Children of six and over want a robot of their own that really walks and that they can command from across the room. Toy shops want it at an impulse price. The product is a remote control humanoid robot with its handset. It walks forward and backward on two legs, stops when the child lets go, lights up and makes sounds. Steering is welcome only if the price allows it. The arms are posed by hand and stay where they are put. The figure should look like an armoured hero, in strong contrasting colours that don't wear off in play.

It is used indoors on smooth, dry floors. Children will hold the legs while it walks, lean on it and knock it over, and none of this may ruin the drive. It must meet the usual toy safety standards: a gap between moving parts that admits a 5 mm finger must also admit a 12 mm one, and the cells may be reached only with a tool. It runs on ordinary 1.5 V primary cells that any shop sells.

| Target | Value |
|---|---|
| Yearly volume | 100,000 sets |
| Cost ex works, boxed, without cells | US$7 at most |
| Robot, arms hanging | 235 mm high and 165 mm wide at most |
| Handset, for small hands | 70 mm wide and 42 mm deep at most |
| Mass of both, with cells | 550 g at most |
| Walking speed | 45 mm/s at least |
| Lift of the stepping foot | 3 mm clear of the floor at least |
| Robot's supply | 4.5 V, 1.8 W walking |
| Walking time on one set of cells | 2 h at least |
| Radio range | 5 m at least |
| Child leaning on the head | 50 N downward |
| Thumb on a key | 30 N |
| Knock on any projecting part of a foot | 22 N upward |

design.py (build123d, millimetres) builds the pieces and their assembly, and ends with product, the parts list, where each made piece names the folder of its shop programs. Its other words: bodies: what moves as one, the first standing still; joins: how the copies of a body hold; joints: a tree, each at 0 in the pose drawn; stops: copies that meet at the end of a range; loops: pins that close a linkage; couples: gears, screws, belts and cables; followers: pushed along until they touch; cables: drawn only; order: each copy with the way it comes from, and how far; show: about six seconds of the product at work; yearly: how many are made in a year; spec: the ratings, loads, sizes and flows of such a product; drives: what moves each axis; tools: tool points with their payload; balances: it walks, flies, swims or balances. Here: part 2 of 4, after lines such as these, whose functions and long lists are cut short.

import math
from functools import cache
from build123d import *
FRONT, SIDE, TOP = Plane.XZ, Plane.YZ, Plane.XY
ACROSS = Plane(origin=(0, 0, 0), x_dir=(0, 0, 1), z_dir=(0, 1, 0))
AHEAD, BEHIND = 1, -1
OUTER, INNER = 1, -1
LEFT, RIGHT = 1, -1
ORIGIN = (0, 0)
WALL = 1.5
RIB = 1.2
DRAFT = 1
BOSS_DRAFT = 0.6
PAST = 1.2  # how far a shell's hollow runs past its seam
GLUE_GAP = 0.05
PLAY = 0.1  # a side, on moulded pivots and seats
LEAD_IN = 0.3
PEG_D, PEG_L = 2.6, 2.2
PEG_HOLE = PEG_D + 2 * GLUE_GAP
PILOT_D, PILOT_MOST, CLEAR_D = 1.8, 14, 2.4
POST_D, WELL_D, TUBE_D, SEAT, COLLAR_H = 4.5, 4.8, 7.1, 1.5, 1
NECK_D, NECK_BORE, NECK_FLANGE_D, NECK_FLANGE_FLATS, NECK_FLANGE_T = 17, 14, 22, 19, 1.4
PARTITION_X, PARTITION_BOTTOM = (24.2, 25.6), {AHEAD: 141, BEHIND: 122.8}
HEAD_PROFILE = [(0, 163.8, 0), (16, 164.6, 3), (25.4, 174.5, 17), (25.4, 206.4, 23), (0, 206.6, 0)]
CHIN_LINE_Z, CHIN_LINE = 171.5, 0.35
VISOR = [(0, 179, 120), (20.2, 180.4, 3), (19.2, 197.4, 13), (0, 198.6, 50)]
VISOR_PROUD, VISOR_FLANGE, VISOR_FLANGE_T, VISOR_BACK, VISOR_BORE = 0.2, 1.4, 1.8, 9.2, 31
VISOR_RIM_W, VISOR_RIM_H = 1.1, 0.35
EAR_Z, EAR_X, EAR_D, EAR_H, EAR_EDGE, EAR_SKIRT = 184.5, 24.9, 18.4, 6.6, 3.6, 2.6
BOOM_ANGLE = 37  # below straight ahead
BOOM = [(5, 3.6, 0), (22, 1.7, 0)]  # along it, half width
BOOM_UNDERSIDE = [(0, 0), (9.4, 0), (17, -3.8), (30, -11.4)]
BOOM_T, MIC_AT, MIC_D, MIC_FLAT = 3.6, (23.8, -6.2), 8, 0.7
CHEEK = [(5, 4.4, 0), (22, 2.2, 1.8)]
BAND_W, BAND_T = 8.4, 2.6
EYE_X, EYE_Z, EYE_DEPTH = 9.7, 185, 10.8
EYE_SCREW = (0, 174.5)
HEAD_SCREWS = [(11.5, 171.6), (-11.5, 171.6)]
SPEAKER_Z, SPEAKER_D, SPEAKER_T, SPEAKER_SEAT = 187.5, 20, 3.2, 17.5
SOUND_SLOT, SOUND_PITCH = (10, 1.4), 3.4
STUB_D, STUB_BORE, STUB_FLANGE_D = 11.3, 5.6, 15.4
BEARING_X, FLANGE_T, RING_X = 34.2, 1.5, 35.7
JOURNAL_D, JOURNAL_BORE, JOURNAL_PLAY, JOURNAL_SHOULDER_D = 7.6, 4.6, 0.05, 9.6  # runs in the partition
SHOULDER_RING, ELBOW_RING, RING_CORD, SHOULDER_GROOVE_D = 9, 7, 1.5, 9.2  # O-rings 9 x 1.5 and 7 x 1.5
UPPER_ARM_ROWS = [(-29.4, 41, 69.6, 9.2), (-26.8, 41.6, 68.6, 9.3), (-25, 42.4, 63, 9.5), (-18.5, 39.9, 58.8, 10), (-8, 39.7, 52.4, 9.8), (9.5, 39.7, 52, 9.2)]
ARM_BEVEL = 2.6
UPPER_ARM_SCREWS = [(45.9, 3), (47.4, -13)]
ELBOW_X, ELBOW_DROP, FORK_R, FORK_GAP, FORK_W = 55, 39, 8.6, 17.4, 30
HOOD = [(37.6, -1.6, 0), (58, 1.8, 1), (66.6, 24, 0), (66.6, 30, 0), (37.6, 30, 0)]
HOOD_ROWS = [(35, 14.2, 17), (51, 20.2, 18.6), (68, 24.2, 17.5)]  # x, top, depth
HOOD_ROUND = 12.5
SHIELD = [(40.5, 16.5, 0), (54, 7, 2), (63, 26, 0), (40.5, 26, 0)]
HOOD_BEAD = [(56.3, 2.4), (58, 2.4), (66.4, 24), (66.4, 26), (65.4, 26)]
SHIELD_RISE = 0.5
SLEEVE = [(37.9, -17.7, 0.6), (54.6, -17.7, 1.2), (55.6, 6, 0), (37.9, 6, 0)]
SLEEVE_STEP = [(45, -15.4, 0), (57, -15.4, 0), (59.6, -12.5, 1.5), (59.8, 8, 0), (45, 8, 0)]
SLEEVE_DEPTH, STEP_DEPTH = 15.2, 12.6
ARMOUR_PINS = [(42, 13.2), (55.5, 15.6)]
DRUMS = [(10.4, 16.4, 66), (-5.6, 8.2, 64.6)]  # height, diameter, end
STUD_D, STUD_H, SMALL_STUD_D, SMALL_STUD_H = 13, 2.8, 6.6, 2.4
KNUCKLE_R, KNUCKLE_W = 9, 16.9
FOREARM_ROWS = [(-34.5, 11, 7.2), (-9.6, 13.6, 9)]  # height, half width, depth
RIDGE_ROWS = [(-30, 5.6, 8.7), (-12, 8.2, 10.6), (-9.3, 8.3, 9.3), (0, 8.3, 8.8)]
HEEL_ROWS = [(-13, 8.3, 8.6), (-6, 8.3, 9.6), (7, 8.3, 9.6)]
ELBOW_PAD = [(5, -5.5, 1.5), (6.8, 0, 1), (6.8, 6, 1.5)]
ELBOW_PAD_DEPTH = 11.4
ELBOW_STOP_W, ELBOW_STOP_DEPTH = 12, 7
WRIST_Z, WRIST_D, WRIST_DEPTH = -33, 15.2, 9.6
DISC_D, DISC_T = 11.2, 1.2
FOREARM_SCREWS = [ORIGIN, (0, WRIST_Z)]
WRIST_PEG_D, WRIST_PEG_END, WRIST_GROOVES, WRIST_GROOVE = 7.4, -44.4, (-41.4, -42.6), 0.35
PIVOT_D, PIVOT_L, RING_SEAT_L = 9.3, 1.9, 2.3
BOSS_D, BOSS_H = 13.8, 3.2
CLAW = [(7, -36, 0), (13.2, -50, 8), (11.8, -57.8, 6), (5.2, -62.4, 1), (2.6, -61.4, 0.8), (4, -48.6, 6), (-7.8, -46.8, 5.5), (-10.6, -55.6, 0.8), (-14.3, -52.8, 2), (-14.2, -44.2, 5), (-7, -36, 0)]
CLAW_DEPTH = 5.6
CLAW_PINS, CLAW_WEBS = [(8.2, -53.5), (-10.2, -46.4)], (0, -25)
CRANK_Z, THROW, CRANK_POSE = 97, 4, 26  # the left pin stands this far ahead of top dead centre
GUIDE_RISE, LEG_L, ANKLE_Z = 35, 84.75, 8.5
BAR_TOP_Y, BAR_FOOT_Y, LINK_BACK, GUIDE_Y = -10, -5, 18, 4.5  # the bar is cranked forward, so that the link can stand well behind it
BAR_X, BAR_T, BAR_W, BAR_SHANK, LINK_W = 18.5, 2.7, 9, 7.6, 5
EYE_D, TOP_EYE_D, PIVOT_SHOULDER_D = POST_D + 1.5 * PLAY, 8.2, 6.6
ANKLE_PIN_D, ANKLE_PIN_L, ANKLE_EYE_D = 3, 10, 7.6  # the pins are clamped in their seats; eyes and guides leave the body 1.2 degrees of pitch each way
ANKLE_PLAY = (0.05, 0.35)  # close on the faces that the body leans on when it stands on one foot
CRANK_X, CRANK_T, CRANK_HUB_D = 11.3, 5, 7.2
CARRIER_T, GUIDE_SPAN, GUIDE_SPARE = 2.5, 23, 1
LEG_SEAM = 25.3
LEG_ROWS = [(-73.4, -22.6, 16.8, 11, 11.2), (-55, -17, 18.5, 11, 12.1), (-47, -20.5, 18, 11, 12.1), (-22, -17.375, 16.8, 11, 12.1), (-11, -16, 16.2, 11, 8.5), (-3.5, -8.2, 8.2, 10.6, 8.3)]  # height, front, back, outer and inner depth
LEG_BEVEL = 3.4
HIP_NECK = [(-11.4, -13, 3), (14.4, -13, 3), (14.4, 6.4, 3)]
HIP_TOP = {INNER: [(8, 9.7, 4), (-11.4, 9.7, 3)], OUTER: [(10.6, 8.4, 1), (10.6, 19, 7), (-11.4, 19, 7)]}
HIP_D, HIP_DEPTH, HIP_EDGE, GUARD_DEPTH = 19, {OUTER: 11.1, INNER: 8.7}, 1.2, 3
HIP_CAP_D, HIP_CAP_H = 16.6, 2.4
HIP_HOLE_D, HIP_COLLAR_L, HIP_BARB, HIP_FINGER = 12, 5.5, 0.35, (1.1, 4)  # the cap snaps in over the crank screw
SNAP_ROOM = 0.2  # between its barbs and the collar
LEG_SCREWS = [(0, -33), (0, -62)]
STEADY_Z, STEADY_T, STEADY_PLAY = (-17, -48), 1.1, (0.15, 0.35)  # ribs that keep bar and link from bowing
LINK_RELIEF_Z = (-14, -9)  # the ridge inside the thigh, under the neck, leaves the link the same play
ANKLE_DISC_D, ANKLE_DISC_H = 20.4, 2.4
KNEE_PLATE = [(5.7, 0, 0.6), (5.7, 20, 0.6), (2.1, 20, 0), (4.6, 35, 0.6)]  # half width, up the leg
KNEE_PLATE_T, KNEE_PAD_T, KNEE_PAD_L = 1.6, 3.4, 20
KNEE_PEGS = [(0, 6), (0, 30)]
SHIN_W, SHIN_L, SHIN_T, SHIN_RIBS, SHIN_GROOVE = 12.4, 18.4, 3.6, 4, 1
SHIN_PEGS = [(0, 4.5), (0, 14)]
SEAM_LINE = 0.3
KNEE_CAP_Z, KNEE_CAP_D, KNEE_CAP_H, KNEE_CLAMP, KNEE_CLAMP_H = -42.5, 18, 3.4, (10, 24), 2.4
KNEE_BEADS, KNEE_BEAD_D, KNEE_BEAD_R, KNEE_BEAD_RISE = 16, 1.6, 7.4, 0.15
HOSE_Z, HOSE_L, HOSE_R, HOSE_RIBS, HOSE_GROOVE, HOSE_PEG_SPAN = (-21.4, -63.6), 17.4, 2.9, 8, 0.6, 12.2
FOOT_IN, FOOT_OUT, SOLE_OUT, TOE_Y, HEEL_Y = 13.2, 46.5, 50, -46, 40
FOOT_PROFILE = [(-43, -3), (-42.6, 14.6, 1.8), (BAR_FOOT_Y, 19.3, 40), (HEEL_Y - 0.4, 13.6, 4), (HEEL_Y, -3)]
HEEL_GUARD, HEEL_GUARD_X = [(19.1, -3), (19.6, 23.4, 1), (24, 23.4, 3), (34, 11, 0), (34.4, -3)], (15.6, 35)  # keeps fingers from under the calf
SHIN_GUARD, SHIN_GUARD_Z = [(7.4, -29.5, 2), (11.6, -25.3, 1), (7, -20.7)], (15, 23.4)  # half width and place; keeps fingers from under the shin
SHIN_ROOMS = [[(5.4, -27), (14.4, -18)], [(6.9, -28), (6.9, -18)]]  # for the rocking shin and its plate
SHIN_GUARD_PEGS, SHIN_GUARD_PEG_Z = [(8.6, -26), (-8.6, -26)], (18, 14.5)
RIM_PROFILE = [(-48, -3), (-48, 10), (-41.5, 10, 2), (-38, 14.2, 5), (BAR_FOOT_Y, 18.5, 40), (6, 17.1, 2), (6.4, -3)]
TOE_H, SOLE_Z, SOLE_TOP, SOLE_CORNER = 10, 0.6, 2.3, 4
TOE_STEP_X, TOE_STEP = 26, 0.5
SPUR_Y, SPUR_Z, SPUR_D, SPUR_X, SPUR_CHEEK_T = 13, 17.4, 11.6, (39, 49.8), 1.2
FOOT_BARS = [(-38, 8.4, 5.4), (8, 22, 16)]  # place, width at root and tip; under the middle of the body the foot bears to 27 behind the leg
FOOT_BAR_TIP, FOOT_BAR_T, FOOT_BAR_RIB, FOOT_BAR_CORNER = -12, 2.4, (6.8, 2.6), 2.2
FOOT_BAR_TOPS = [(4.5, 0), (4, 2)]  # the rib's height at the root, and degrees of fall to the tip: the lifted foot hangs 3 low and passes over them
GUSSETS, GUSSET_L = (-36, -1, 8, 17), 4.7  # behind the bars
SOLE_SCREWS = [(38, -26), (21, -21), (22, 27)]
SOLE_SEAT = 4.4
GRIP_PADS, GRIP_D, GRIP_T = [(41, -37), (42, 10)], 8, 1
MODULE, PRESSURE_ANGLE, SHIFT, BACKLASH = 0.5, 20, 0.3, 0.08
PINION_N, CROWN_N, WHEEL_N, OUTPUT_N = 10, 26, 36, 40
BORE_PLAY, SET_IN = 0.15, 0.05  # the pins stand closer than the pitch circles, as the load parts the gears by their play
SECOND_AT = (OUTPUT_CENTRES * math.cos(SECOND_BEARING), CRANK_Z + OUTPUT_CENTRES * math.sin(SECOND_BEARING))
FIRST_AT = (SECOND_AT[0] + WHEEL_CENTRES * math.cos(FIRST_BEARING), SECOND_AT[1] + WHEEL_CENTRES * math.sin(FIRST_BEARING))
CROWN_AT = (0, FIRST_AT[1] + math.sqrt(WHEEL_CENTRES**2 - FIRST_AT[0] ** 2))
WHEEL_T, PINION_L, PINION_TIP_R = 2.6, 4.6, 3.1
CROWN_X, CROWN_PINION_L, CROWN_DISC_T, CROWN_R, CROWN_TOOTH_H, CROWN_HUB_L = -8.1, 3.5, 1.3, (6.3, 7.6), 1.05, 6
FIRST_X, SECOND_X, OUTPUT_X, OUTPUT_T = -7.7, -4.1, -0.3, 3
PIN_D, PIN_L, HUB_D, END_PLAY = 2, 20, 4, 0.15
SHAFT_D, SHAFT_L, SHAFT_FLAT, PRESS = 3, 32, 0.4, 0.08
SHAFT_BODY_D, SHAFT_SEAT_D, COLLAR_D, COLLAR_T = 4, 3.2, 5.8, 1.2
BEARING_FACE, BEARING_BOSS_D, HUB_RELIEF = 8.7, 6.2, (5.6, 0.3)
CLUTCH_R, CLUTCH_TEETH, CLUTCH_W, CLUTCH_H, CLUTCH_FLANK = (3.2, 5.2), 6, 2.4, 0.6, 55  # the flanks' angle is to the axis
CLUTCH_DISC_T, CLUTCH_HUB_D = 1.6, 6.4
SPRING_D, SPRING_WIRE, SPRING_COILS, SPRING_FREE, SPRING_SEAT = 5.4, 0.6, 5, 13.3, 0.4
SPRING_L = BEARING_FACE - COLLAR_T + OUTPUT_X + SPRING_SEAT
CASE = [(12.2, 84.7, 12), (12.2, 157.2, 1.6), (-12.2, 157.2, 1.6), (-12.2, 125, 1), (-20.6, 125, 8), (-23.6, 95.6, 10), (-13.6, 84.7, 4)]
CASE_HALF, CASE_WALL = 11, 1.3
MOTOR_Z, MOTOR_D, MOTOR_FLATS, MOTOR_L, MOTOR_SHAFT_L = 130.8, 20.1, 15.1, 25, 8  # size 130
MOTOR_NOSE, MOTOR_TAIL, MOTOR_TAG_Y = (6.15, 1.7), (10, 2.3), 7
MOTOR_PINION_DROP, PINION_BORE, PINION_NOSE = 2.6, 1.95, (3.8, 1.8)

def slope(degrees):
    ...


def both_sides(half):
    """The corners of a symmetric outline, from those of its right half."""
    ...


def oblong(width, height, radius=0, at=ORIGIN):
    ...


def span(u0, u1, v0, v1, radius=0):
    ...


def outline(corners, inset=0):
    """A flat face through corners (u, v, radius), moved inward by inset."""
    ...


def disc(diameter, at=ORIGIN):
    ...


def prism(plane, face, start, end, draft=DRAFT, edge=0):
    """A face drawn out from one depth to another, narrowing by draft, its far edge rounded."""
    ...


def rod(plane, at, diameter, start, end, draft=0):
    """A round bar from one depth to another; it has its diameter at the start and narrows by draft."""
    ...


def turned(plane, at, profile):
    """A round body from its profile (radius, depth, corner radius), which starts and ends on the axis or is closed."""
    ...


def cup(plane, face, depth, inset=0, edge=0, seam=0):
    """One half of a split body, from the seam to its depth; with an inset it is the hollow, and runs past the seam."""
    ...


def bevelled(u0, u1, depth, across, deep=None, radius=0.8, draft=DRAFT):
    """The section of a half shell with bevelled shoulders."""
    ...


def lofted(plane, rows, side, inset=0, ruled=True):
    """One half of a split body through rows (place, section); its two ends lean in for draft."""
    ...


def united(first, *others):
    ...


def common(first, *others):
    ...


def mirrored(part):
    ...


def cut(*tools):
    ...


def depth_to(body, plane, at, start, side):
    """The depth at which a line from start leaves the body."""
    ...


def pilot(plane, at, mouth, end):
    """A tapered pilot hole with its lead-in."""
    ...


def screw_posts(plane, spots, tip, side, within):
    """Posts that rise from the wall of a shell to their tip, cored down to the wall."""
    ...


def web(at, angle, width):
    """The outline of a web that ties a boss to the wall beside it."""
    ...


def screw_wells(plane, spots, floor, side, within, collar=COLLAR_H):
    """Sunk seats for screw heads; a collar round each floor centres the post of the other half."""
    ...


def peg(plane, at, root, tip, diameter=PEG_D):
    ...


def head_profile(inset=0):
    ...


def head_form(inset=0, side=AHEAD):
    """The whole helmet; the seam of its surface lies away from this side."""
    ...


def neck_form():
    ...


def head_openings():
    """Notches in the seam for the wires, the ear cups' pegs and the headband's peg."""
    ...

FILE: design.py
def head_shell(side):
    revolve(head_profile().moved(FRONT.location), Axis.Z if side == BEHIND else -Axis.Z, 180)
    cut(head_form(WALL, side))
    add(common(turned(TOP, ORIGIN, neck_form()), prism(FRONT, outline(span(-NECK_FLANGE_FLATS / 2, NECK_FLANGE_FLATS / 2, 150, 170)), 0, side * 15)))
    cut(*head_openings())
    return head_form(WALL / 2, side)


def visor_prism(inset=0):
    return prism(FRONT, outline(both_sides(VISOR), inset), VISOR_BACK, 30, BOSS_DRAFT)


def visor_bore():
    """Blunts the upper edge of the visor's flange."""
    return rod(TOP, ORIGIN, VISOR_BORE, 160, 220)


@cache
def make_head_front():
    with BuildPart() as shell:
        within = head_shell(AHEAD)
        chin = depth_to(head_form(), FRONT, (0, CHIN_LINE_Z), 0, AHEAD)
        cut(Solid.make_torus(chin, CHIN_LINE, Plane((0, 0, CHIN_LINE_Z), (0, 1, 0), (0, 0, 1))))
        add(common(visor_prism(-VISOR_RIM_W), head_form(-VISOR_RIM_H)) - within)
        cut(visor_prism())
        screw_posts(FRONT, HEAD_SCREWS, 0, AHEAD, within)
        screw_posts(FRONT, [EYE_SCREW], EYE_DEPTH, AHEAD, within)
    return shell.part


@cache
def make_head_back():
    """The back, with the speaker's seat and slots."""
    with BuildPart() as shell:
        within = head_shell(BEHIND)
        at, mouth = (0, SPEAKER_Z), -SPEAKER_SEAT + SPEAKER_T - 1
        add(common(rod(FRONT, at, SPEAKER_D + 2 * RIB, mouth, -30, -BOSS_DRAFT), within))
        cut(rod(FRONT, at, SPEAKER_D + 2 * GLUE_GAP, mouth + 1, -SPEAKER_SEAT), common(rod(FRONT, at, SPEAKER_D - 2, mouth, -30, DRAFT), head_form(WALL - 0.2, BEHIND)))
        cut(*[prism(FRONT, outline(oblong(*SOUND_SLOT, 0.6, (0, SPEAKER_Z + k * SOUND_PITCH))), -SPEAKER_SEAT, -30, 0) for k in (-1, 0, 1)])
        screw_wells(FRONT, HEAD_SCREWS, 0, BEHIND, within)
    return shell.part


@cache
def make_visor():
    with BuildPart() as visor:
        add(common(visor_prism(PLAY), head_form(-VISOR_PROUD)))
        add(common(visor_prism(-VISOR_FLANGE), head_form(WALL + GLUE_GAP)))
        cut(head_form(WALL + VISOR_FLANGE_T), common(visor_prism(WALL), head_form(WALL - VISOR_PROUD)))
        cut(visor_bore())
    return visor.part


@cache
def make_headband():
    foot = EAR_Z + EAR_D / 2 + 2 * PLAY
    with BuildPart() as band:
        add(common(prism(TOP, outline(oblong(70, BAND_W)), foot, 215), head_form(-BAND_T)))
        cut(head_form(-GLUE_GAP))
        crown = HEAD_PROFILE[-1][1]
        add(peg(TOP, ORIGIN, crown + 1, crown - PEG_L))
    return band.part


def boom_form(lift, end=30):
    """All that lies under the boom's underside, lifted; an ear is drawn with z outward and its boom along x."""
    return prism(FRONT, outline([(-end, -20), (-end, lift), *[(u, w + lift) for u, w in BOOM_UNDERSIDE[1:]], (end + 10, BOOM_UNDERSIDE[-1][1] + lift), (end + 10, -20)]), -20, 20, 0)


def ear_cup(tail, hand):
    """A hollow cup with its peg, a skirt that lies on the helmet and a tail that follows the cheek."""
    plan = outline([*tail, *[(u, -v, r) for u, v, r in reversed(tail)]])
    add(prism(TOP, disc(EAR_D), 0, EAR_H, edge=EAR_EDGE))
    add(common(prism(TOP, plan, -10, 10), boom_form(BOOM_T)))
    cut(boom_form(0))
    add(prism(TOP, disc(EAR_D), 0, -EAR_SKIRT))
    cut(prism(TOP, disc(EAR_D - 2 * WALL), -EAR_SKIRT - 1, EAR_H - WALL, edge=EAR_EDGE - WALL), head_form(-GLUE_GAP).moved(EARS[hand].inverse()))
    add(peg(TOP, ORIGIN, EAR_H - 1, -PEG_L))


@cache
def make_left_ear():
    with BuildPart() as ear:
        ear_cup(BOOM, LEFT)
        with Locations((MIC_AT[0], 0, MIC_AT[1])):
            Sphere(MIC_D / 2, rotation=(0, 0, 180))
        mouth = Plane((MIC_AT[0], 0, MIC_AT[1]), (0, 0, 1), Vector(1, 0, 0).rotate(Axis.Z, -BOOM_ANGLE))
        cut(rod(mouth, ORIGIN, MIC_D, MIC_D / 2 - MIC_FLAT, MIC_D))
        cut(rod(TOP, (MIC_AT[0], 0), MIC_D / 2.5, MIC_AT[1] - MIC_D, MIC_AT[1] + 1, DRAFT))
    return ear.part


@cache
def make_right_ear():
    with BuildPart() as ear:
        ear_cup(CHEEK, RIGHT)
    return ear.part


# ---------------------------------------------------------------- arms
# Upper arm and armour are alike front and back, so the right arm is the left one turned about z.

ELBOW_AT = (0, -ELBOW_DROP)


@cache
def upper_arm_body(side, inset=0):
    """The hollow stays out of the thin step over the fork."""
    step = UPPER_ARM_ROWS[2][2]
    return lofted(FRONT, [(z, bevelled(x0, min(x1, step) if inset > 0 else x1, depth, ARM_BEVEL, radius=1.8, draft=2 * DRAFT)) for z, x0, x1, depth in UPPER_ARM_ROWS], side, inset)


def half_of(solid, side, plane=FRONT):
    return solid.split(plane, Keep.TOP if side > 0 else Keep.BOTTOM)


def fork_cheek(side, end):
    inner, outer = ELBOW_X + end * FORK_GAP / 2, ELBOW_X + end * FORK_W / 2
    top = UPPER_ARM_ROWS[0][0] + 1
    profile = outline([(-FORK_R + 0.2, top), (-FORK_R, -ELBOW_DROP - FORK_R, FORK_R - PLAY), (FORK_R, -ELBOW_DROP - FORK_R, FORK_R - PLAY), (FORK_R - 0.2, top)])
    return common(prism(FRONT, outline([(inner, top), (outer - end * 1.6, top), (outer, top - 3, 2), (outer, -60), (inner, -60)]), 0, side * 12), prism(SIDE, profile, 30, 80, 0))


@cache
def upper_arm_openings():
    reach = FORK_GAP / 2 + PIVOT_L + RING_SEAT_L
    r, low, high = PIVOT_D / 2 + PLAY, ELBOW_X - reach - PLAY, ELBOW_X + reach + PLAY
    elbow = [(0, low - 0.15), (r, low), (r, high), (PEG_HOLE / 2, high + 0.1), (PEG_HOLE / 2, high + 5), (0, high + 5)]
    step, end = PARTITION_X[1] + WALL, UPPER_ARM_ROWS[-1][1] + 2
    stub = [(0, 20), (JOURNAL_BORE / 2, 20), (JOURNAL_BORE / 2, step), (STUB_BORE / 2, step + 1), (STUB_BORE / 2, end), (0, end)]
    return [turned(SIDE, ORIGIN, stub), turned(SIDE, ELBOW_AT, elbow)]


def upper_arm_shell(side):
    flange, groove = BEARING_X - PLAY, (RING_CORD + 0.6) / 2
    tip, shoulder = PARTITION_X[0] - 0.5, PARTITION_X[1] + 2 * PLAY
    stub = [(0, tip - 0.1), (JOURNAL_D / 2 - LEAD_IN, tip), (JOURNAL_D / 2, tip + LEAD_IN), (JOURNAL_D / 2, shoulder), (JOURNAL_SHOULDER_D / 2, shoulder + 0.05), (JOURNAL_SHOULDER_D / 2, flange - FLANGE_T - 0.1),
            (STUB_FLANGE_D / 2, flange - FLANGE_T), (STUB_FLANGE_D / 2, flange - 0.05), (STUB_D / 2, flange), (STUB_D / 2, RING_X - groove),
            (SHOULDER_GROOVE_D / 2, RING_X - groove + 0.05), (SHOULDER_GROOVE_D / 2, RING_X + groove - 0.05), (STUB_D / 2, RING_X + groove), (STUB_D / 2, UPPER_ARM_ROWS[-1][1] + 1), (0, UPPER_ARM_ROWS[-1][1] + 1)]
    add([upper_arm_body(side), half_of(turned(SIDE, ORIGIN, stub), side), fork_cheek(side, 1), fork_cheek(side, -1)])
    cut(upper_arm_body(side, WALL))
    for opening in upper_arm_openings():
        cut(opening)
    cut(*[prism(FRONT, outline(oblong(2.8, 2.6, 0.6, (ELBOW_X + end * (FORK_GAP + FORK_W - 1) / 4, -31.4))), -side, side * 6.6) for end in (1, -1)])
    return upper_arm_body(side, WALL / 2)


@cache
def make_upper_arm_post_half():
    with BuildPart() as shell:
        screw_posts(FRONT, UPPER_ARM_SCREWS, 0, AHEAD, upper_arm_shell(AHEAD))
    return shell.part


@cache
def make_upper_arm_screw_half():
    with BuildPart() as shell:
        screw_wells(FRONT, UPPER_ARM_SCREWS, 0, BEHIND, upper_arm_shell(BEHIND))
    return shell.part


def hood_form(side, inset):
    rows = [(x, [(-12, 0), (-12, depth, 0), (top - 0.5, depth, HOOD_ROUND), (top, 0)]) for x, top, depth in HOOD_ROWS]
    return lofted(ACROSS, rows, -side, inset, ruled=False)


def drum(z, diameter, end, inset=0):
    r = diameter / 2 - inset
    return turned(SIDE, (0, z), [(0, 54 + inset), (r, 54.2 + inset), (r, end - inset - 0.2, 0.6), (0, end - inset)])


@cache
def armour_body(side, inset=0):
    """The flared hood, the stepped sleeve under it and the drums on its outer face."""
    hood = common(cup(FRONT, outline(HOOD, inset), side * 20, inset), hood_form(side, inset))
    parts = [cup(FRONT, outline(SLEEVE, inset), side * SLEEVE_DEPTH, inset, 0.5), cup(FRONT, outline(SLEEVE_STEP, inset), side * STEP_DEPTH, inset)]
    if inset:
        return united(hood, *parts, drum(*DRUMS[0], inset))
    raised = [common(prism(FRONT, outline(field), 0, side * 20), hood_form(side, -SHIELD_RISE)) for field in (SHIELD, HOOD_BEAD)]
    return united(hood, *raised, *parts, *[half_of(drum(*sizes), side) for sizes in DRUMS])


@cache
def armour_openings(side):
    return [upper_arm_body(side, -PLAY), rod(SIDE, ORIGIN, STUB_D + PLAY, 30, 42), *[rod(SIDE, (0, z), PEG_HOLE, 56, 72) for z, *_ in DRUMS]]


def armour_shell(side):
    add(armour_body(side))
    cut(armour_body(side, WALL))
    add([common(rod(FRONT, at, POST_D - 0.4, 0, side * 20, -BOSS_DRAFT), armour_body(side, WALL / 2)) for at in ARMOUR_PINS])
    cut(*armour_openings(side))


@cache
def make_armour_pin_half():
    with BuildPart() as shell:
        armour_shell(AHEAD)
        add([peg(FRONT, at, 0, -PEG_L, 2) for at in ARMOUR_PINS])
    return shell.part


@cache
def make_armour_socket_half():
    with BuildPart() as shell:
        armour_shell(BEHIND)
        cut(*[rod(FRONT, at, 2 + 2 * GLUE_GAP, 1, -PEG_L - 0.6) for at in ARMOUR_PINS])
    return shell.part


def stud(diameter, height):
    with BuildPart() as button:
        with BuildSketch(Plane.XZ):
            with BuildLine():
                Polyline((diameter / 2, 0.8), (diameter / 2, 0), (0, 0), (0, height))
                TangentArc((0, height), (diameter / 2, 0.8), tangent=(1, 0))
            make_face()
        revolve()
        add(peg(TOP, ORIGIN, 0, -PEG_L + 0.4))
    return button.part


@cache
def make_large_stud():
    return stud(STUD_D, STUD_H)


@cache
def make_small_stud():
    return stud(SMALL_STUD_D, SMALL_STUD_H)


@cache
def forearm_body(side, inset=0):
    """Knuckle, tapering body and wrist drum, with a ridge on top or a heel below."""
    half = KNUCKLE_W / 2 - inset
    knuckle = turned(SIDE, ORIGIN, [(0, -half), (KNUCKLE_R - inset, 0.2 - half), (KNUCKLE_R - inset, half - 0.2), (0, half)])
    body = lofted(FRONT, [(z, bevelled(-w, w, depth, ARM_BEVEL, radius=1.8)) for z, w, depth in FOREARM_ROWS], side, inset)
    rows = RIDGE_ROWS if side == AHEAD else HEEL_ROWS
    ridge = lofted(FRONT, [(z, bevelled(-w + 0.2, w - 0.2, depth, 1.6, 2.4)) for z, w, depth in rows], side, inset)
    wrist = cup(FRONT, disc(WRIST_D - 2 * inset, (0, WRIST_Z)), side * (WRIST_DEPTH - DISC_T * (inset != 0)), inset, 0.6 * (not inset))
    return united(knuckle if inset else half_of(knuckle, side), body, ridge, wrist)


@cache
def forearm_openings():
    return [rod(SIDE, ORIGIN, ELBOW_RING / 2, -FORK_W, FORK_W)]


def forearm_shell(side):
    root, step = KNUCKLE_W / 2 - 1, KNUCKLE_W / 2 + PIVOT_L
    pivot = [(0, root), (PIVOT_D / 2, root), (PIVOT_D / 2, step), (ELBOW_RING / 2, step + 0.05), (ELBOW_RING / 2, step + RING_SEAT_L - LEAD_IN), (ELBOW_RING / 2 - LEAD_IN, step + RING_SEAT_L), (0, step + RING_SEAT_L + 0.1)]
    add(forearm_body(side))
    add([half_of(turned(SIDE, ORIGIN, [(r, end * x) for r, x in pivot]), side) for end in (1, -1)])
    grooves = [(WRIST_PEG_D / 2 - WRIST_GROOVE * (k == 0), z + k * WRIST_GROOVE) for z in WRIST_GROOVES for k in (1, 0, -1)]
    add(half_of(turned(TOP, ORIGIN, [(0, WRIST_Z - 5), (WRIST_PEG_D / 2, WRIST_Z - 5), *grooves, (WRIST_PEG_D / 2, WRIST_PEG_END + 0.1, 1), (0, WRIST_PEG_END)]), side))
    cut(forearm_body(side, WALL))
    cut(*forearm_openings(), rod(FRONT, (0, WRIST_Z), DISC_D + 2 * GLUE_GAP, side * (WRIST_DEPTH - DISC_T), side * 15))
    return forearm_body(side, WALL / 2)


@cache
def make_forearm_top():
    with BuildPart() as shell:
        screw_posts(FRONT, FOREARM_SCREWS, 0, AHEAD, forearm_shell(AHEAD))
    return shell.part


@cache
def make_forearm_bottom():
    with BuildPart() as shell:
        within = forearm_shell(BEHIND)
        add(prism(FRONT, outline(both_sides(ELBOW_PAD)), -HEEL_ROWS[-1][2] + 0.8, -ELBOW_PAD_DEPTH, 10))
        stop = outline(span(-ELBOW_STOP_W / 2, ELBOW_STOP_W / 2, HEEL_ROWS[-1][0] - 0.5, ELBOW_DROP + UPPER_ARM_ROWS[0][0] - GLUE_GAP))
        add(prism(FRONT, stop, 0, -ELBOW_STOP_DEPTH, BOSS_DRAFT) - within)
        screw_wells(FRONT, FOREARM_SCREWS, 0, BEHIND, within)
    return shell.part


@cache
def make_muzzle():
    with BuildPart() as plug:
        Cylinder(DISC_D / 2, DISC_T, align=(Align.CENTER, Align.CENTER, Align.MIN))
        fillet(plug.edges().sort_by(Axis.Z)[-1], DISC_T / 2)
        add(peg(TOP, ORIGIN, 0, -PEG_L, WELL_D - 2 * PLAY))
        cut(rod(TOP, ORIGIN, PEG_D, -2 * PEG_L, 0))
    return plug.part


@cache
def make_wrist_boss():
    with BuildPart() as boss:
        add(turned(TOP, ORIGIN, [(0, BOSS_H), (BOSS_D / 2 - 2.2, BOSS_H, 0.8), (BOSS_D / 2 - 1.6, BOSS_H - 0.8), (BOSS_D / 2, BOSS_H - 1.2, 1), (BOSS_D / 2, 0), (DISC_D / 2, 0), (DISC_D / 2, -DISC_T), (0, -DISC_T)]))
        cut(rod(TOP, ORIGIN, DISC_D - 2 * RIB, -DISC_T, BOSS_H - WALL, DRAFT))
    return boss.part


@cache
def claw_openings():
    return [rod(TOP, ORIGIN, WRIST_PEG_D + 2 * GLUE_GAP, WRIST_Z, WRIST_PEG_END - 0.3)]


def claw_plan(inset=0):
    plan = (outline(CLAW) - disc(WRIST_D + 4 * PLAY, (0, WRIST_Z))).face()
    return Face(plan.outer_wire().offset_2d(-inset)) if inset else plan


def claw_shell(side):
    add(prism(FRONT, outline(CLAW), 0, side * CLAW_DEPTH, edge=0.6))
    cut(rod(FRONT, (0, WRIST_Z), WRIST_D + 4 * PLAY, -side, side * 2 * CLAW_DEPTH, -DRAFT))
    cut(prism(FRONT, claw_plan(WALL), -side, side * (CLAW_DEPTH - WALL - 1.1), 0))
    for at, angle in zip(CLAW_PINS, CLAW_WEBS):
        add([prism(FRONT, (web(at, angle + turn, POST_D - 0.7) & claw_plan(WALL / 2) & disc(2 * POST_D, at)).face(), 0, side * (CLAW_DEPTH - 1), 0) for turn in (0, 180)])
    cut(*claw_openings())


@cache
def make_claw_top():
    with BuildPart() as shell:
        claw_shell(AHEAD)
        add([peg(FRONT, at, 0, -PEG_L, 2) for at in CLAW_PINS])
        cut(*[prism(FRONT, outline(span(x, x + 0.4, -50, -38)), CLAW_DEPTH - SEAM_LINE, CLAW_DEPTH + 1, 0) for x in (-2.6, 0.6)])
    return shell.part


@cache
def make_claw_bottom():
    with BuildPart() as shell:
        claw_shell(BEHIND)
        cut(*[rod(FRONT, at, 2 + 2 * GLUE_GAP, 1, -PEG_L - 0.6) for at in CLAW_PINS])
    return shell.part


# ---------------------------------------------------------------- legs, drawn for the left side

LEG_PLANE = SIDE.offset(LEG_SEAM)
BAR_OUT = BAR_X + BAR_T
BAR_TOP, BAR_FOOT = (BAR_TOP_Y, GUIDE_RISE), (BAR_FOOT_Y, -LEG_L)
LINK_L, LINK_LEAN = math.dist(BAR_TOP, BAR_FOOT), math.degrees(math.atan2(BAR_FOOT_Y - BAR_TOP_Y, GUIDE_RISE + LEG_L))


def link_y(z):
    """Where the link passes a height of the leg."""
    return BAR_TOP_Y + LINK_BACK + (GUIDE_RISE - z) * slope(LINK_LEAN)


def leg_face(lower, upper):
    """The flat of the leg's front between two rows: x across, y up the leg, z out of it."""
    low, high = (Vector(LEG_SEAM, row[1], row[0]) for row in (LEG_ROWS[lower], LEG_ROWS[upper]))
    return Plane(low, (1, 0, 0), Vector(1, 0, 0).cross(high - low))


KNEE_FACE, SHIN_FACE = leg_face(2, 4), leg_face(0, 1)
KNEE_CAP_X = LEG_SEAM + LEG_ROWS[2][3]


@cache
def leg_body(side, inset=0):
    rows = [(z, bevelled(y0, y1, outer if side == OUTER else inner, LEG_BEVEL, LEG_BEVEL + (side == INNER) * (inner - 8.3) / 2, 1.8)) for z, y0, y1, outer, inner in LEG_ROWS]
    neck = cup(LEG_PLANE, outline(HIP_NECK + HIP_TOP[side], inset), GUARD_DEPTH if side == OUTER else -HIP_DEPTH[INNER], inset, HIP_EDGE * (not inset))
    if side == OUTER:
        drum = cup(LEG_PLANE, disc(HIP_D - 2 * inset), HIP_DEPTH[OUTER], inset, HIP_EDGE * (not inset))
    else:
        drum = prism(LEG_PLANE, disc(ANKLE_DISC_D - 2 * inset, LEG_SCREWS[1]), -8, -LEG_ROWS[1][4] - ANKLE_DISC_H + inset, edge=0.8 * (not inset))
    return united(lofted(LEG_PLANE, rows, side, inset), neck, drum)


@cache
def leg_openings(side):
    """Seam holes for the trim's pegs and, in the inner half, the slots that bar and link pass through."""
    holes = [rod(face, at, PEG_HOLE, 2, -3) for face, spots in ((KNEE_FACE, KNEE_PEGS), (SHIN_FACE, SHIN_PEGS)) for at in spots]
    if side == OUTER:
        return holes
    bottom = LEG_ROWS[0][0]
    return holes + [prism(LEG_PLANE, outline(span(-BAR_SHANK, link_y(z0) + LINK_W / 2 + 0.5, z0, z1)), 1, BAR_X - LEG_SEAM - 0.2) for z0, z1 in ((3, 15), (bottom - 3, bottom + 5))]


def hose_pegs():
    return [(0, z + end * HOSE_PEG_SPAN / 2) for z in HOSE_Z for end in (1, -1)]


def steady(z, front, back):
    return outline(span(front, back, z - STEADY_T / 2, z + STEADY_T / 2))


@cache
def make_left_leg_outer():
    with BuildPart() as shell:
        within = leg_body(OUTER, WALL / 2)
        add(leg_body(OUTER))
        cut(leg_body(OUTER, WALL))
        cut(*leg_openings(OUTER))
        for at in LEG_SCREWS:
            add([rod(SIDE, at, PIVOT_SHOULDER_D - 1, BAR_OUT, KNEE_CAP_X - WALL / 2, -DRAFT), peg(SIDE, at, BAR_OUT, BAR_X + PLAY, POST_D)])
        cut(*[pilot(SIDE, at, BAR_X + PLAY, BAR_X + PILOT_MOST) for at in LEG_SCREWS])
        for z in STEADY_Z:
            rib = prism(SIDE, steady(z, -BAR_SHANK / 2, link_y(z) + LINK_W / 2), BAR_OUT + STEADY_PLAY[0], 40, -BOSS_DRAFT)
            add([common(rib, within), half_of(rib, INNER, LEG_PLANE)])
        mouth = LEG_SEAM + HIP_DEPTH[OUTER]
        add(rod(SIDE, ORIGIN, HIP_HOLE_D + 2 * RIB, mouth - WALL / 2, mouth - HIP_COLLAR_L, DRAFT))
        cut(rod(SIDE, ORIGIN, HIP_HOLE_D, mouth - HIP_COLLAR_L, mouth + 1, -DRAFT), *[rod(SIDE, at, PEG_HOLE, 33.6, 40) for at in [(0, KNEE_CAP_Z), *hose_pegs()]])
    return shell.part


@cache
def make_left_leg_inner():
    with BuildPart() as shell:
        add(leg_body(INNER))
        cut(leg_body(INNER, WALL))
        cut(*leg_openings(INNER))
        across, along = STEADY_PLAY
        cut(prism(SIDE, outline(span(0, link_y(LINK_RELIEF_Z[1]) + LINK_W / 2 + along + PLAY, *LINK_RELIEF_Z)), BAR_X - across, LEG_SEAM, -DRAFT))
        for z in STEADY_Z:
            comb = common(prism(SIDE, steady(z, -BAR_SHANK / 2, 20), BAR_OUT, 10, -BOSS_DRAFT), leg_body(INNER, WALL / 2))
            notches = [span(y - width / 2 - along, y + width / 2 + along, z - 2, z + 2) for y, width in ((0, BAR_SHANK), (link_y(z), LINK_W))]
            add(comb.cut(*[prism(SIDE, outline(notch), BAR_X - across, BAR_OUT + 1, 0) for notch in notches]))
        screw_wells(SIDE, LEG_SCREWS, BAR_X, INNER, leg_body(INNER, WALL / 2), collar=0)
        cut(rod(SIDE, ORIGIN, PIVOT_SHOULDER_D + 1, 14, BAR_X + 1))
    return shell.part


@cache
def make_right_leg_outer():
    return mirrored(make_left_leg_outer())


@cache
def make_right_leg_inner():
    return mirrored(make_left_leg_inner())


def seam_line(length, top):
    """The fine line down the middle of the leg's trim."""
    cut(prism(FRONT, outline([(0, top - SEAM_LINE), (0.6, top + 0.6), (-0.6, top + 0.6)]), 1, -length, 0))


@cache
def make_knee_plate():
    with BuildPart() as plate:
        extrude(outline(both_sides(KNEE_PLATE)), KNEE_PLATE_T, taper=5)
        width = 2 * KNEE_PLATE[0][0] - 0.4
        add(common(prism(TOP, outline(span(-width / 2, width / 2, 0.2, KNEE_PAD_L - 0.2, 0.9)), 1, KNEE_PAD_T, 5, 0.5), prism(SIDE, outline([(-1, 0), (-1, 1.4), (3.4, KNEE_PAD_T + 0.5), (30, 6), (30, 0)]), -10, 10, 0)))
        seam_line(KNEE_PAD_L, KNEE_PAD_T)
        add([peg(TOP, at, 0, -PEG_L) for at in KNEE_PEGS])
    return plate.part


@cache
def make_shin_plate():
    pitch = SHIN_L / SHIN_RIBS
    crests = [corner for k in range(SHIN_RIBS) for corner in ((k * pitch + 0.7, SHIN_T, 1), ((k + 1) * pitch - 0.7, SHIN_T, 1), ((k + 1) * pitch, SHIN_T - SHIN_GROOVE - 0.3, 0))]
    with BuildPart() as plate:
        add(common(prism(SIDE, outline([(0, 0), *crests, (SHIN_L + 0.1, 0)]), -SHIN_W, SHIN_W, 0), prism(TOP, outline(span(-SHIN_W / 2, SHIN_W / 2, -2, SHIN_L + 2)), 0, 2 * SHIN_T, 3)))
        seam_line(SHIN_L + 1, SHIN_T)
        add([peg(TOP, at, 0, -PEG_L) for at in SHIN_PEGS])
    return plate.part

@cache
def make_hip_cap():
    """Two fingers snap behind the leg's collar with square barbs, so that a child cannot pull the cap off."""
    with BuildPart() as cap:
        add(turned(TOP, ORIGIN, [(0, HIP_CAP_H), (HIP_CAP_D / 2 - 1, HIP_CAP_H, 1.5), (HIP_CAP_D / 2, 0), (0, 0)]))
        (thick, wide), r, crest = HIP_FINGER, HIP_HOLE_D / 2 - GLUE_GAP, HIP_HOLE_D / 2 + HIP_BARB
        catch = -HIP_COLLAR_L - SNAP_ROOM
        barb = [(r, catch), (crest, catch), (crest, catch - 0.7), (r - 0.2, catch - 2)]
        skirt = turned(TOP, ORIGIN, [(0, 0), (r, 0), *barb, (0, barb[-1][1])])
        add(common(skirt, prism(TOP, outline(oblong(HIP_CAP_D, wide)), 0, -10, BOSS_DRAFT)))
        add([common(skirt, prism(TOP, outline(span(-10, 10, end * (wide / 2 + RIB), end * 10)), 0, -WALL, 0)) for end in (1, -1)])
        cut(rod(TOP, ORIGIN, 2 * (r - thick), HIP_CAP_H - WALL, -10, -DRAFT).rotate(Axis.Z, 90))
    return cap.part


@cache
def make_knee_cap():
    with BuildPart() as cap:
        add(prism(TOP, disc(KNEE_CAP_D), 0, KNEE_CAP_H, 8, 1.4))
        add(prism(TOP, outline(oblong(*KNEE_CLAMP, 1.2)), 0, KNEE_CLAMP_H, 3, 0.6))
        with PolarLocations(KNEE_BEAD_R, KNEE_BEADS):
            add(prism(TOP, disc(KNEE_BEAD_D), KNEE_CAP_H - 2, KNEE_CAP_H + KNEE_BEAD_RISE, 3, 0.5))
        cut(prism(TOP, disc(KNEE_CAP_D - 2 * WALL - 0.4), 0, KNEE_CAP_H - WALL, 8))
        add(peg(TOP, ORIGIN, KNEE_CAP_H - 1, -PEG_L))
    return cap.part


@cache
def make_hose():
    """Half of a ribbed hose, along y."""
    pitch = HOSE_L / HOSE_RIBS
    ribs = [corner for k in range(HOSE_RIBS) for corner in ((HOSE_R, (k + 0.2) * pitch - HOSE_L / 2, 0.5), (HOSE_R, (k + 0.8) * pitch - HOSE_L / 2, 0.5), (HOSE_R - HOSE_GROOVE, (k + 1) * pitch - HOSE_L / 2, 0))]
    with BuildPart() as hose:
        revolve(outline([(0, -HOSE_L / 2 - PLAY), (HOSE_R - HOSE_GROOVE, -HOSE_L / 2), *ribs, (0, HOSE_L / 2 + PLAY)]), -Axis.Y, 180)
        add([peg(TOP, (0, end * HOSE_PEG_SPAN / 2), 0, -PEG_L) for end in (1, -1)])
    return hose.part


def strap(width, eyes):
    """A flat bar from eye to eye (place, outside, bore); it fits either leg."""
    with BuildPart() as bar:
        with BuildSketch():
            for (start, *_), (end, *_) in zip(eyes, eyes[1:]):
                run = Vector(end) - Vector(start)
                with Locations(Vector(start) + run / 2):
                    Rectangle(run.length, width, rotation=math.degrees(math.atan2(run.Y, run.X)))
            for place, outside, _ in eyes:
                with Locations(place):
                    Circle(outside / 2)
            for place, _, bore in eyes:
                with Locations(place):
                    Circle(bore / 2, mode=Mode.SUBTRACT)
        extrude(amount=BAR_T)
        chamfer([e for e in bar.edges().filter_by(GeomType.CIRCLE) if e.is_closed], LEAD_IN)
    return bar.part


@cache
def make_leg_bar():
    seats = [(at, BAR_W, POST_D + PLAY) for at in LEG_SCREWS]
    return strap(BAR_SHANK, [(BAR_TOP, TOP_EYE_D, EYE_D), (ORIGIN, BAR_W, EYE_D), *seats, (BAR_FOOT, ANKLE_EYE_D, ANKLE_PIN_D + PLAY)])


@cache
def make_levelling_link():
    return strap(LINK_W, [(ORIGIN, TOP_EYE_D, EYE_D), ((0, -LINK_L), ANKLE_EYE_D, ANKLE_PIN_D + PLAY)])


# ---------------------------------------------------------------- feet

ANKLE_PINS = [(BAR_FOOT_Y, ANKLE_Z), (BAR_FOOT_Y + LINK_BACK, ANKLE_Z)]
ANKLE_SPAN = (BAR_TOP_Y - TOP_EYE_D / 2 - 1.5, BAR_FOOT_Y + LINK_BACK + ANKLE_EYE_D / 2 + 1.5)  # the whole bar is passed up through this slot
ANKLE_RIBS, SOLE_RIBS = ([(BAR_X - inner - WALL, BAR_X - inner), (BAR_OUT + outer, BAR_OUT + outer + WALL)] for inner, outer in (ANKLE_PLAY, ANKLE_PLAY[::-1]))
ANKLE_PIN_X = FOOT_IN + WALL + 0.4


def spur_outline(inset=0):
    r = SPUR_D / 2
    return outline([(SPUR_Y - r - 0.4, -3), (SPUR_Y - r, SPUR_Z + r, r - PLAY), (SPUR_Y + r, SPUR_Z + r, r - PLAY), (SPUR_Y + r + 0.4, -3)], inset)


@cache
def foot_body(inset=0):
    """The foot's top, the spur and the heel guard."""
    lumps = [(outline(FOOT_PROFILE, inset), (FOOT_IN, FOOT_OUT)), (spur_outline(inset), SPUR_X), (outline(HEEL_GUARD, inset), HEEL_GUARD_X)]
    return united(*[common(prism(SIDE, profile, 0, 60, 0), prism(TOP, outline(span(*across, -60, 60), inset), -PAST * (inset != 0), 30)) for profile, across in lumps])


def sole_room():
    return prism(TOP, outline(span(FOOT_IN + WALL + 0.1, 60, -60, 60)), -1, SOLE_TOP, 0)


def foot_bar(y, end, root, tip):
    corner = min(0.4 * tip, FOOT_BAR_CORNER)
    return outline([(FOOT_IN + 1, y - root / 2), (FOOT_IN + 1, y + root / 2), (end, y + tip / 2, corner), (end, y - tip / 2, corner)])


@cache
def make_left_foot():
    with BuildPart() as foot:
        within = foot_body(WALL / 2)
        add(foot_body())
        for (y, *widths), (height, fall) in zip(FOOT_BARS, FOOT_BAR_TOPS):
            plate = prism(TOP, foot_bar(y, FOOT_BAR_TIP, *widths), 0, FOOT_BAR_T, 3, 0.6)
            rib = prism(TOP, foot_bar(y, FOOT_BAR_TIP + 1.5, *FOOT_BAR_RIB), 1, height, 3)
            add(half_of(united(plate, rib).rotate(Axis((FOOT_IN + 0.5, 0, 0), (0, -1, 0)), fall), 1, TOP))
        cut(foot_body(WALL), sole_room())
        add([common(prism(TOP, outline(oblong(GUSSET_L, RIB, at=(FOOT_IN + GUSSET_L / 2, y))), SOLE_TOP + PLAY, 25, -BOSS_DRAFT), within) for y in GUSSETS])
        cut(prism(TOP, outline(span(SOLE_RIBS[0][0] - 0.3, BAR_OUT, *ANKLE_SPAN)), 0, ANKLE_Z, BOSS_DRAFT))
        cut(prism(TOP, outline(span(TOE_STEP_X, 60, -50, FOOT_PROFILE[1][0] + TOE_STEP)), 20, TOE_H + 0.4))
        line = prism(TOP, outline(span(TOE_STEP_X - 0.2, TOE_STEP_X + 0.2, -50, LEG_ROWS[0][1])), 25, FOOT_PROFILE[1][1] - 0.8, 0)
        cut(line - prism(SIDE, outline(FOOT_PROFILE, SEAM_LINE), 0, 60, 0))
        stop = ANKLE_PIN_X + ANKLE_PIN_L + 0.3
        for (x0, x1), bottom in zip([*ANKLE_RIBS, (stop, stop + WALL)], (ANKLE_Z, ANKLE_Z, ANKLE_Z - 2)):
            add(common(prism(TOP, outline(span(x0, x1, *ANKLE_SPAN)), 20, bottom, BOSS_DRAFT), within))
        cut(*[rod(SIDE, at, ANKLE_PIN_D, ANKLE_RIBS[0][0] - 0.5, ANKLE_RIBS[1][1] + 0.5) for at in ANKLE_PINS])
        cut(prism(TOP, outline(span(ANKLE_RIBS[0][1], ANKLE_RIBS[1][0], *ANKLE_SPAN)), 14, 25, 0))
        cut(*[rod(TOP, (LEG_SEAM + x, y), PEG_HOLE, 12, 20) for x, y in SHIN_GUARD_PEGS])
        screw_posts(TOP, SOLE_SCREWS, SOLE_SEAT, 1, within)
    return foot.part


@cache
def make_right_foot():
    return mirrored(make_left_foot())


@cache
def make_shin_guard():
    """A ridge round the front of the shin, drawn about the leg's middle; it fits either foot."""
    low, high = SHIN_GUARD_Z
    with BuildPart() as guard:
        add(prism(TOP, outline(both_sides(SHIN_GUARD)), low, high, edge=0.5))
        for room in SHIN_ROOMS:
            cut(prism(TOP, outline(both_sides(room)), low - 1, high + 1, -DRAFT))
        cut(prism(SIDE, outline(FOOT_PROFILE, -GLUE_GAP), -20, 20, 0))
        add([peg(TOP, at, *SHIN_GUARD_PEG_Z) for at in SHIN_GUARD_PEGS])
    return guard.part


@cache
def make_left_sole():
    """The floor plate, with the white rim round the toe and the outer side, and the cheek on the spur's end."""
    with BuildPart() as sole:
        inner, cheek = FOOT_IN + WALL + 0.3, (SPUR_X[1] + PLAY, SPUR_X[1] + 2 * PLAY + SPUR_CHEEK_T)
        plan = [(FOOT_IN, TOE_Y, 0), (SOLE_OUT, TOE_Y, SOLE_CORNER), (SOLE_OUT, HEEL_Y + 5, 0), (FOOT_IN, HEEL_Y + 5, 0)]
        add(common(prism(TOP, outline(plan), SOLE_Z, 20), prism(SIDE, outline(RIM_PROFILE), 0, 60, 0)))
        fillet([e for e in sole.edges() if e.bounding_box().min.Z > TOE_H - 0.1 and (e.bounding_box().min.X > SOLE_OUT - SOLE_CORNER - 0.5 or e.bounding_box().max.Y < TOE_Y + 0.5) and e.bounding_box().size.X + e.bounding_box().size.Y > 0.5], 1.2)
        cut(prism(TOP, outline(span(-10, FOOT_OUT + 0.45, FOOT_PROFILE[0][0] - 0.4, 60)), 25, -1, BOSS_DRAFT))
        add(prism(TOP, outline([(inner, TOE_Y + 1), (SOLE_OUT - 2, TOE_Y + 1), (SOLE_OUT - 2, 0), (cheek[1] + PLAY, SPUR_Y - SPUR_D / 2 - 1), (cheek[1] + PLAY, SPUR_Y + 8, 2), (FOOT_OUT, HEEL_Y, 2), (inner, HEEL_Y)]), SOLE_Z, SOLE_TOP, 0))
        add(common(prism(SIDE, spur_outline(0.5), 0, 60, 0), prism(TOP, outline(span(*cheek, 0, 30)), SOLE_TOP, 30, BOSS_DRAFT)))
        cut(prism(TOP, outline([(TOE_STEP_X, TOE_Y + SEAM_LINE), (TOE_STEP_X - 0.6, TOE_Y - 0.6), (TOE_STEP_X + 0.6, TOE_Y - 0.6)]), SOLE_TOP, TOE_H, -DRAFT))
        for x0, x1 in SOLE_RIBS:
            add(prism(TOP, outline(span(x0, x1, *ANKLE_SPAN)), SOLE_TOP, ANKLE_Z, BOSS_DRAFT))
        cut(*[rod(SIDE, at, ANKLE_PIN_D, SOLE_RIBS[0][0] - 0.5, SOLE_RIBS[1][1] + 0.5) for at in ANKLE_PINS])
        screw_wells(TOP, SOLE_SCREWS, SOLE_SEAT, -1, prism(TOP, outline(span(0, 60, -60, 60)), SOLE_Z + 0.5, 10, 0))
        cut(*[rod(TOP, at, GRIP_D + 4 * PLAY, 0, GRIP_T) for at in GRIP_PADS])
    return sole.part


@cache
def make_right_sole():
    return mirrored(make_left_sole())


# ---------------------------------------------------------------- gearbox and cranks


def involute(angle):
    return math.tan(angle) - angle


def half_tooth(teeth, shift, radius):
    """Half the angle that a tooth takes up at this radius."""
    pressure, pitch_r = math.radians(PRESSURE_ANGLE), MODULE * teeth / 2
    thickness = MODULE * (math.pi / 2 + 2 * shift * math.tan(pressure)) - BACKLASH / 2
    return thickness / (2 * pitch_r) + involute(pressure) - involute(math.acos(min(pitch_r * math.cos(pressure) / radius, 1)))


def gear_face(teeth):
    """Involute teeth, the first on the x axis; pinions are shifted out and wheels in."""
    shift, pitch_r = SHIFT if teeth == PINION_N else -SHIFT, MODULE * teeth / 2
    tip = PINION_TIP_R if teeth == PINION_N else pitch_r + MODULE * (1 + shift)
    root = pitch_r - MODULE * (1.25 - shift)
    start = max(root + 0.05, pitch_r * math.cos(math.radians(PRESSURE_ANGLE)))
    edges = []
    for k in range(teeth):
        at = lambda r, way, tooth=k: Vector(r, 0).rotate(Axis.Z, 360 * tooth / teeth + way * math.degrees(half_tooth(teeth, shift, r)))
        flank = (start, (start + tip) / 2, tip) if teeth == PINION_N else (root, (start + tip) / 2, tip)
        edges += [Edge.make_three_point_arc(*(at(r, way) for r in flank)) for way in (-1, 1)]
        edges += [Edge.make_line(at(tip, -1), at(tip, 1)), Edge.make_line(at(root, 1), at(root, -1, k + 1))]
        edges += [Edge.make_line(at(root, way), at(start, way)) for way in (-1, 1) if teeth == PINION_N]
    return Face(Wire(edges))


def crown_tooth():
    """A face-gear tooth on the x axis: steep at the inner end and leaning more at the outer, as the pinion meets it."""
    wires, near = [], MODULE * PINION_N / 2 - 0.25
    for r in CROWN_R:
        rolling = r * PINION_N / CROWN_N
        lean = math.tan(math.acos(MODULE * CROWN_N / 2 * math.cos(math.radians(PRESSURE_ANGLE)) / r))
        middle = math.pi * r / CROWN_N - rolling * half_tooth(PINION_N, SHIFT, rolling) - BACKLASH / 2
        tip, root = (middle + (reach - rolling) * lean for reach in (near, near + CROWN_TOOTH_H))
        wires.append(Wire.make_polygon([(r, -root, -0.2), (r, root, -0.2), (r, root, 0), (r, tip, CROWN_TOOTH_H), (r, -tip, CROWN_TOOTH_H), (r, -root, 0)]))
    return Solid.make_loft(wires, True)


def bore(diameter, start, end):
    """A bore with a lead-in at its start."""
    r = diameter / 2
    cut(turned(TOP, ORIGIN, [(0, start - 1), (r + 0.2, start - 1), (r + 0.2, start), (r, start + 0.2), (r, end), (0, end)]))


@cache
def make_motor_pinion():
    """It is pressed on until the shaft's end meets the floor of its bore."""
    with BuildPart() as pinion:
        extrude(gear_face(PINION_N), PINION_L, dir=(0, 0, 1))
        add(rod(TOP, ORIGIN, PINION_NOSE[0], PINION_L, PINION_L + PINION_NOSE[1], DRAFT))
        bore(PINION_BORE, 0, MOTOR_SHAFT_L - MOTOR_PINION_DROP)
    return pinion.part


@cache
def make_crown_gear():
    face = CROWN_PINION_L + CROWN_DISC_T
    with BuildPart() as gear:
        extrude(gear_face(PINION_N), CROWN_PINION_L, dir=(0, 0, 1))
        add(rod(TOP, ORIGIN, 2 * CROWN_R[1] + 0.3, CROWN_PINION_L, face))
        add(rod(TOP, ORIGIN, HUB_D, face, face + CROWN_HUB_L, BOSS_DRAFT))
        with Locations((0, 0, face)), PolarLocations(0, CROWN_N):
            add(crown_tooth())
        bore(PIN_D + BORE_PLAY, 0, face + CROWN_HUB_L)
    return gear.part


@cache
def make_compound_gear():
    with BuildPart() as gear:
        extrude(gear_face(WHEEL_N), WHEEL_T, dir=(0, 0, 1))
        extrude(gear_face(PINION_N), WHEEL_T + PINION_L, dir=(0, 0, 1))
        cut(turned(TOP, ORIGIN, [(3, -1), (7, -1), (6.9, WHEEL_T - WALL), (3.1, WHEEL_T - WALL)]))
        bore(PIN_D + BORE_PLAY, 0, WHEEL_T + PINION_L)
    return gear.part


def clutch_teeth(level, play=0):
    """Face teeth that point down from a level."""
    top = CLUTCH_W / 2 + play
    bottom = top - (CLUTCH_H + play) * slope(CLUTCH_FLANK)
    tooth = prism(SIDE, outline([(-top, level + 0.2), (-top, level), (-bottom, level - CLUTCH_H - play), (bottom, level - CLUTCH_H - play), (top, level), (top, level + 0.2)]), CLUTCH_R[0] - 4 * play, CLUTCH_R[1] + 4 * play, 0)
    return [tooth.rotate(Axis.Z, 360 * k / CLUTCH_TEETH) for k in range(CLUTCH_TEETH)]


@cache
def make_output_gear():
    with BuildPart() as gear:
        extrude(gear_face(OUTPUT_N), OUTPUT_T, dir=(0, 0, 1))
        cut(turned(TOP, ORIGIN, [(4.2, -1), (8, -1), (7.9, OUTPUT_T - 2), (4.3, OUTPUT_T - 2)]))
        cut(*clutch_teeth(OUTPUT_T, 0.03), rod(TOP, ORIGIN, SPRING_D + 2 * PLAY, -1, SPRING_SEAT))
        bore(SHAFT_BODY_D + BORE_PLAY, SPRING_SEAT, OUTPUT_T)
    return gear.part


@cache
def make_clutch_hub():
    length = BEARING_FACE - OUTPUT_X - OUTPUT_T
    with BuildPart() as hub:
        add(rod(TOP, ORIGIN, 2 * CLUTCH_R[1] + 0.8, 0, CLUTCH_DISC_T))
        add(rod(TOP, ORIGIN, CLUTCH_HUB_D, 0, length, DRAFT))
        add(clutch_teeth(0))
        cut(rod(TOP, ORIGIN, HUB_RELIEF[0], -1, HUB_RELIEF[1]))
        bore(SHAFT_SEAT_D - PRESS, HUB_RELIEF[1], length)
    return hub.part


def bush(diameter, inside, length):
    with BuildPart() as tube:
        with BuildSketch():
            Circle(diameter / 2)
            Circle(inside / 2, mode=Mode.SUBTRACT)
        extrude(amount=length)
    return tube.part


def coil(diameter, wire, length):
    """A coil spring, as a tube of its fitted length."""
    return bush(diameter, diameter - 2 * wire, length)


@cache
def make_clutch_spring():
    return coil(SPRING_D, SPRING_WIRE, SPRING_L)


HUB_STOP = OUTPUT_X + OUTPUT_T + HUB_RELIEF[1]
SHAFT_STEPS = [(SHAFT_D, -BEARING_FACE), (COLLAR_D, COLLAR_T - BEARING_FACE), (SHAFT_BODY_D, HUB_STOP), (SHAFT_SEAT_D, BEARING_FACE - 0.2), (SHAFT_D, SHAFT_L / 2 - LEAD_IN)]  # diameter, end
FLAT_START = CRANK_X - 0.2


def shaft_profile():
    """Journal, collar for the spring, body for the output gear, shoulder and seat for the clutch hub, journal."""
    start, tip = LEAD_IN - SHAFT_L / 2, SHAFT_D / 2 - LEAD_IN
    steps = [(diameter / 2, z) for (diameter, high), (_, low) in zip(SHAFT_STEPS, [(0, start), *SHAFT_STEPS]) for z in (low, high)]
    return [(0, -SHAFT_L / 2), (tip, -SHAFT_L / 2), *steps, (tip, SHAFT_L / 2), (0, SHAFT_L / 2)]


@cache
def make_crankshaft():
    """Flats on opposite sides of its two ends set the cranks half a turn apart."""
    # The straight knurls that hold the cranks and the clutch hub are drawn smooth
    with BuildPart() as shaft:
        add(turned(TOP, ORIGIN, shaft_profile()))
        cut(*[prism(TOP, outline(span(-SHAFT_D, SHAFT_D, end * (SHAFT_D / 2 - SHAFT_FLAT), end * SHAFT_D)), end * FLAT_START, end * SHAFT_L, 0) for end in (1, -1)])
    return shaft.part


def pivot_peg(at, root, level):
    """A shouldered peg for a bar's eye, on a piece whose z = 0 lies at x = level."""
    shoulder, tip = BAR_X - level - PLAY, BAR_OUT - level + PLAY
    add(rod(TOP, at, PIVOT_SHOULDER_D, root, shoulder, BOSS_DRAFT))
    add(peg(TOP, at, root, tip, POST_D))
    cut(pilot(TOP, at, tip, -1))


@cache
def make_crank():
    with BuildPart() as crank:
        with BuildSketch() as web:
            SlotCenterToCenter(THROW, CRANK_HUB_D, rotation=90)
        add(prism(TOP, web.face().moved(Location((0, THROW / 2))), 0, CRANK_T))
        pivot_peg((0, THROW), CRANK_T, CRANK_X)
        with BuildSketch() as seat:
            Circle((SHAFT_D - PRESS) / 2)
            with Locations((0, SHAFT_D / 2 - SHAFT_FLAT)):
                Rectangle(SHAFT_D, SHAFT_D, align=(Align.CENTER, Align.MIN), mode=Mode.SUBTRACT)
        extrude(seat.sketch, SHAFT_L / 2 - CRANK_X, mode=Mode.SUBTRACT)
        cut(rod(TOP, ORIGIN, SHAFT_D + LEAD_IN, 0, 2.5 * LEAD_IN, 45))
        add(rod(TOP, ORIGIN, SHAFT_D + 2, CRANK_T - 0.3, CRANK_T + 0.3))
    return crank.part


CARRIER_PIVOTS = [BAR_TOP_Y, BAR_TOP_Y + LINK_BACK]


@cache
def make_hip_carrier():
    slot, arm, middle = 2 * (THROW + GUIDE_SPARE), EYE_D / 2 + 2, (BAR_TOP_Y + LINK_BACK / 2 - GUIDE_Y, 0)
    with BuildPart() as carrier:
        with BuildSketch():
            SlotCenterToCenter(GUIDE_SPAN + slot, 2 * arm, rotation=90)
            with Locations(middle):
                SlotCenterToCenter(LINK_BACK, TOP_EYE_D)
            with GridLocations(0, GUIDE_SPAN, 1, 2):
                SlotCenterToCenter(slot, EYE_D, rotation=90, mode=Mode.SUBTRACT)
        extrude(amount=CARRIER_T)
        add(prism(TOP, outline(oblong(LINK_BACK, 2 * RIB, at=middle)), CARRIER_T, BAR_X - CRANK_X - 0.5, BOSS_DRAFT))
        for y in CARRIER_PIVOTS:
            pivot_peg((y - GUIDE_Y, 0), CARRIER_T, CRANK_X - PLAY)
    return carrier.part


GUIDE_PEGS = [(GUIDE_Y, CRANK_Z + GUIDE_RISE + end * GUIDE_SPAN / 2) for end in (1, -1)]
GUIDE_TIP = CRANK_X + CARRIER_T + PLAY
GEAR_SPANS = [(CROWN_AT, CROWN_X, CROWN_X + CROWN_PINION_L + CROWN_DISC_T + CROWN_HUB_L), (FIRST_AT, FIRST_X, FIRST_X + WHEEL_T + PINION_L), (SECOND_AT, SECOND_X, SECOND_X + WHEEL_T + PINION_L)]


@cache
def case_body(side, inset=0):
    return cup(SIDE, outline(CASE, inset), side * CASE_HALF, inset, 0.6 * (not inset))


def motor_section(play=0):
    return (disc(MOTOR_D + 2 * play) & outline(oblong(MOTOR_FLATS + 2 * play, 2 * MOTOR_D))).face()


@cache
def case_openings():
    """The notch at the top, for the motor's tail and tags."""
    return [prism(TOP, outline(oblong(MOTOR_TAIL[0] + 2, 2 * MOTOR_TAG_Y + 3.2, 1.5)), MOTOR_Z + MOTOR_L - 1, 165, 0)]
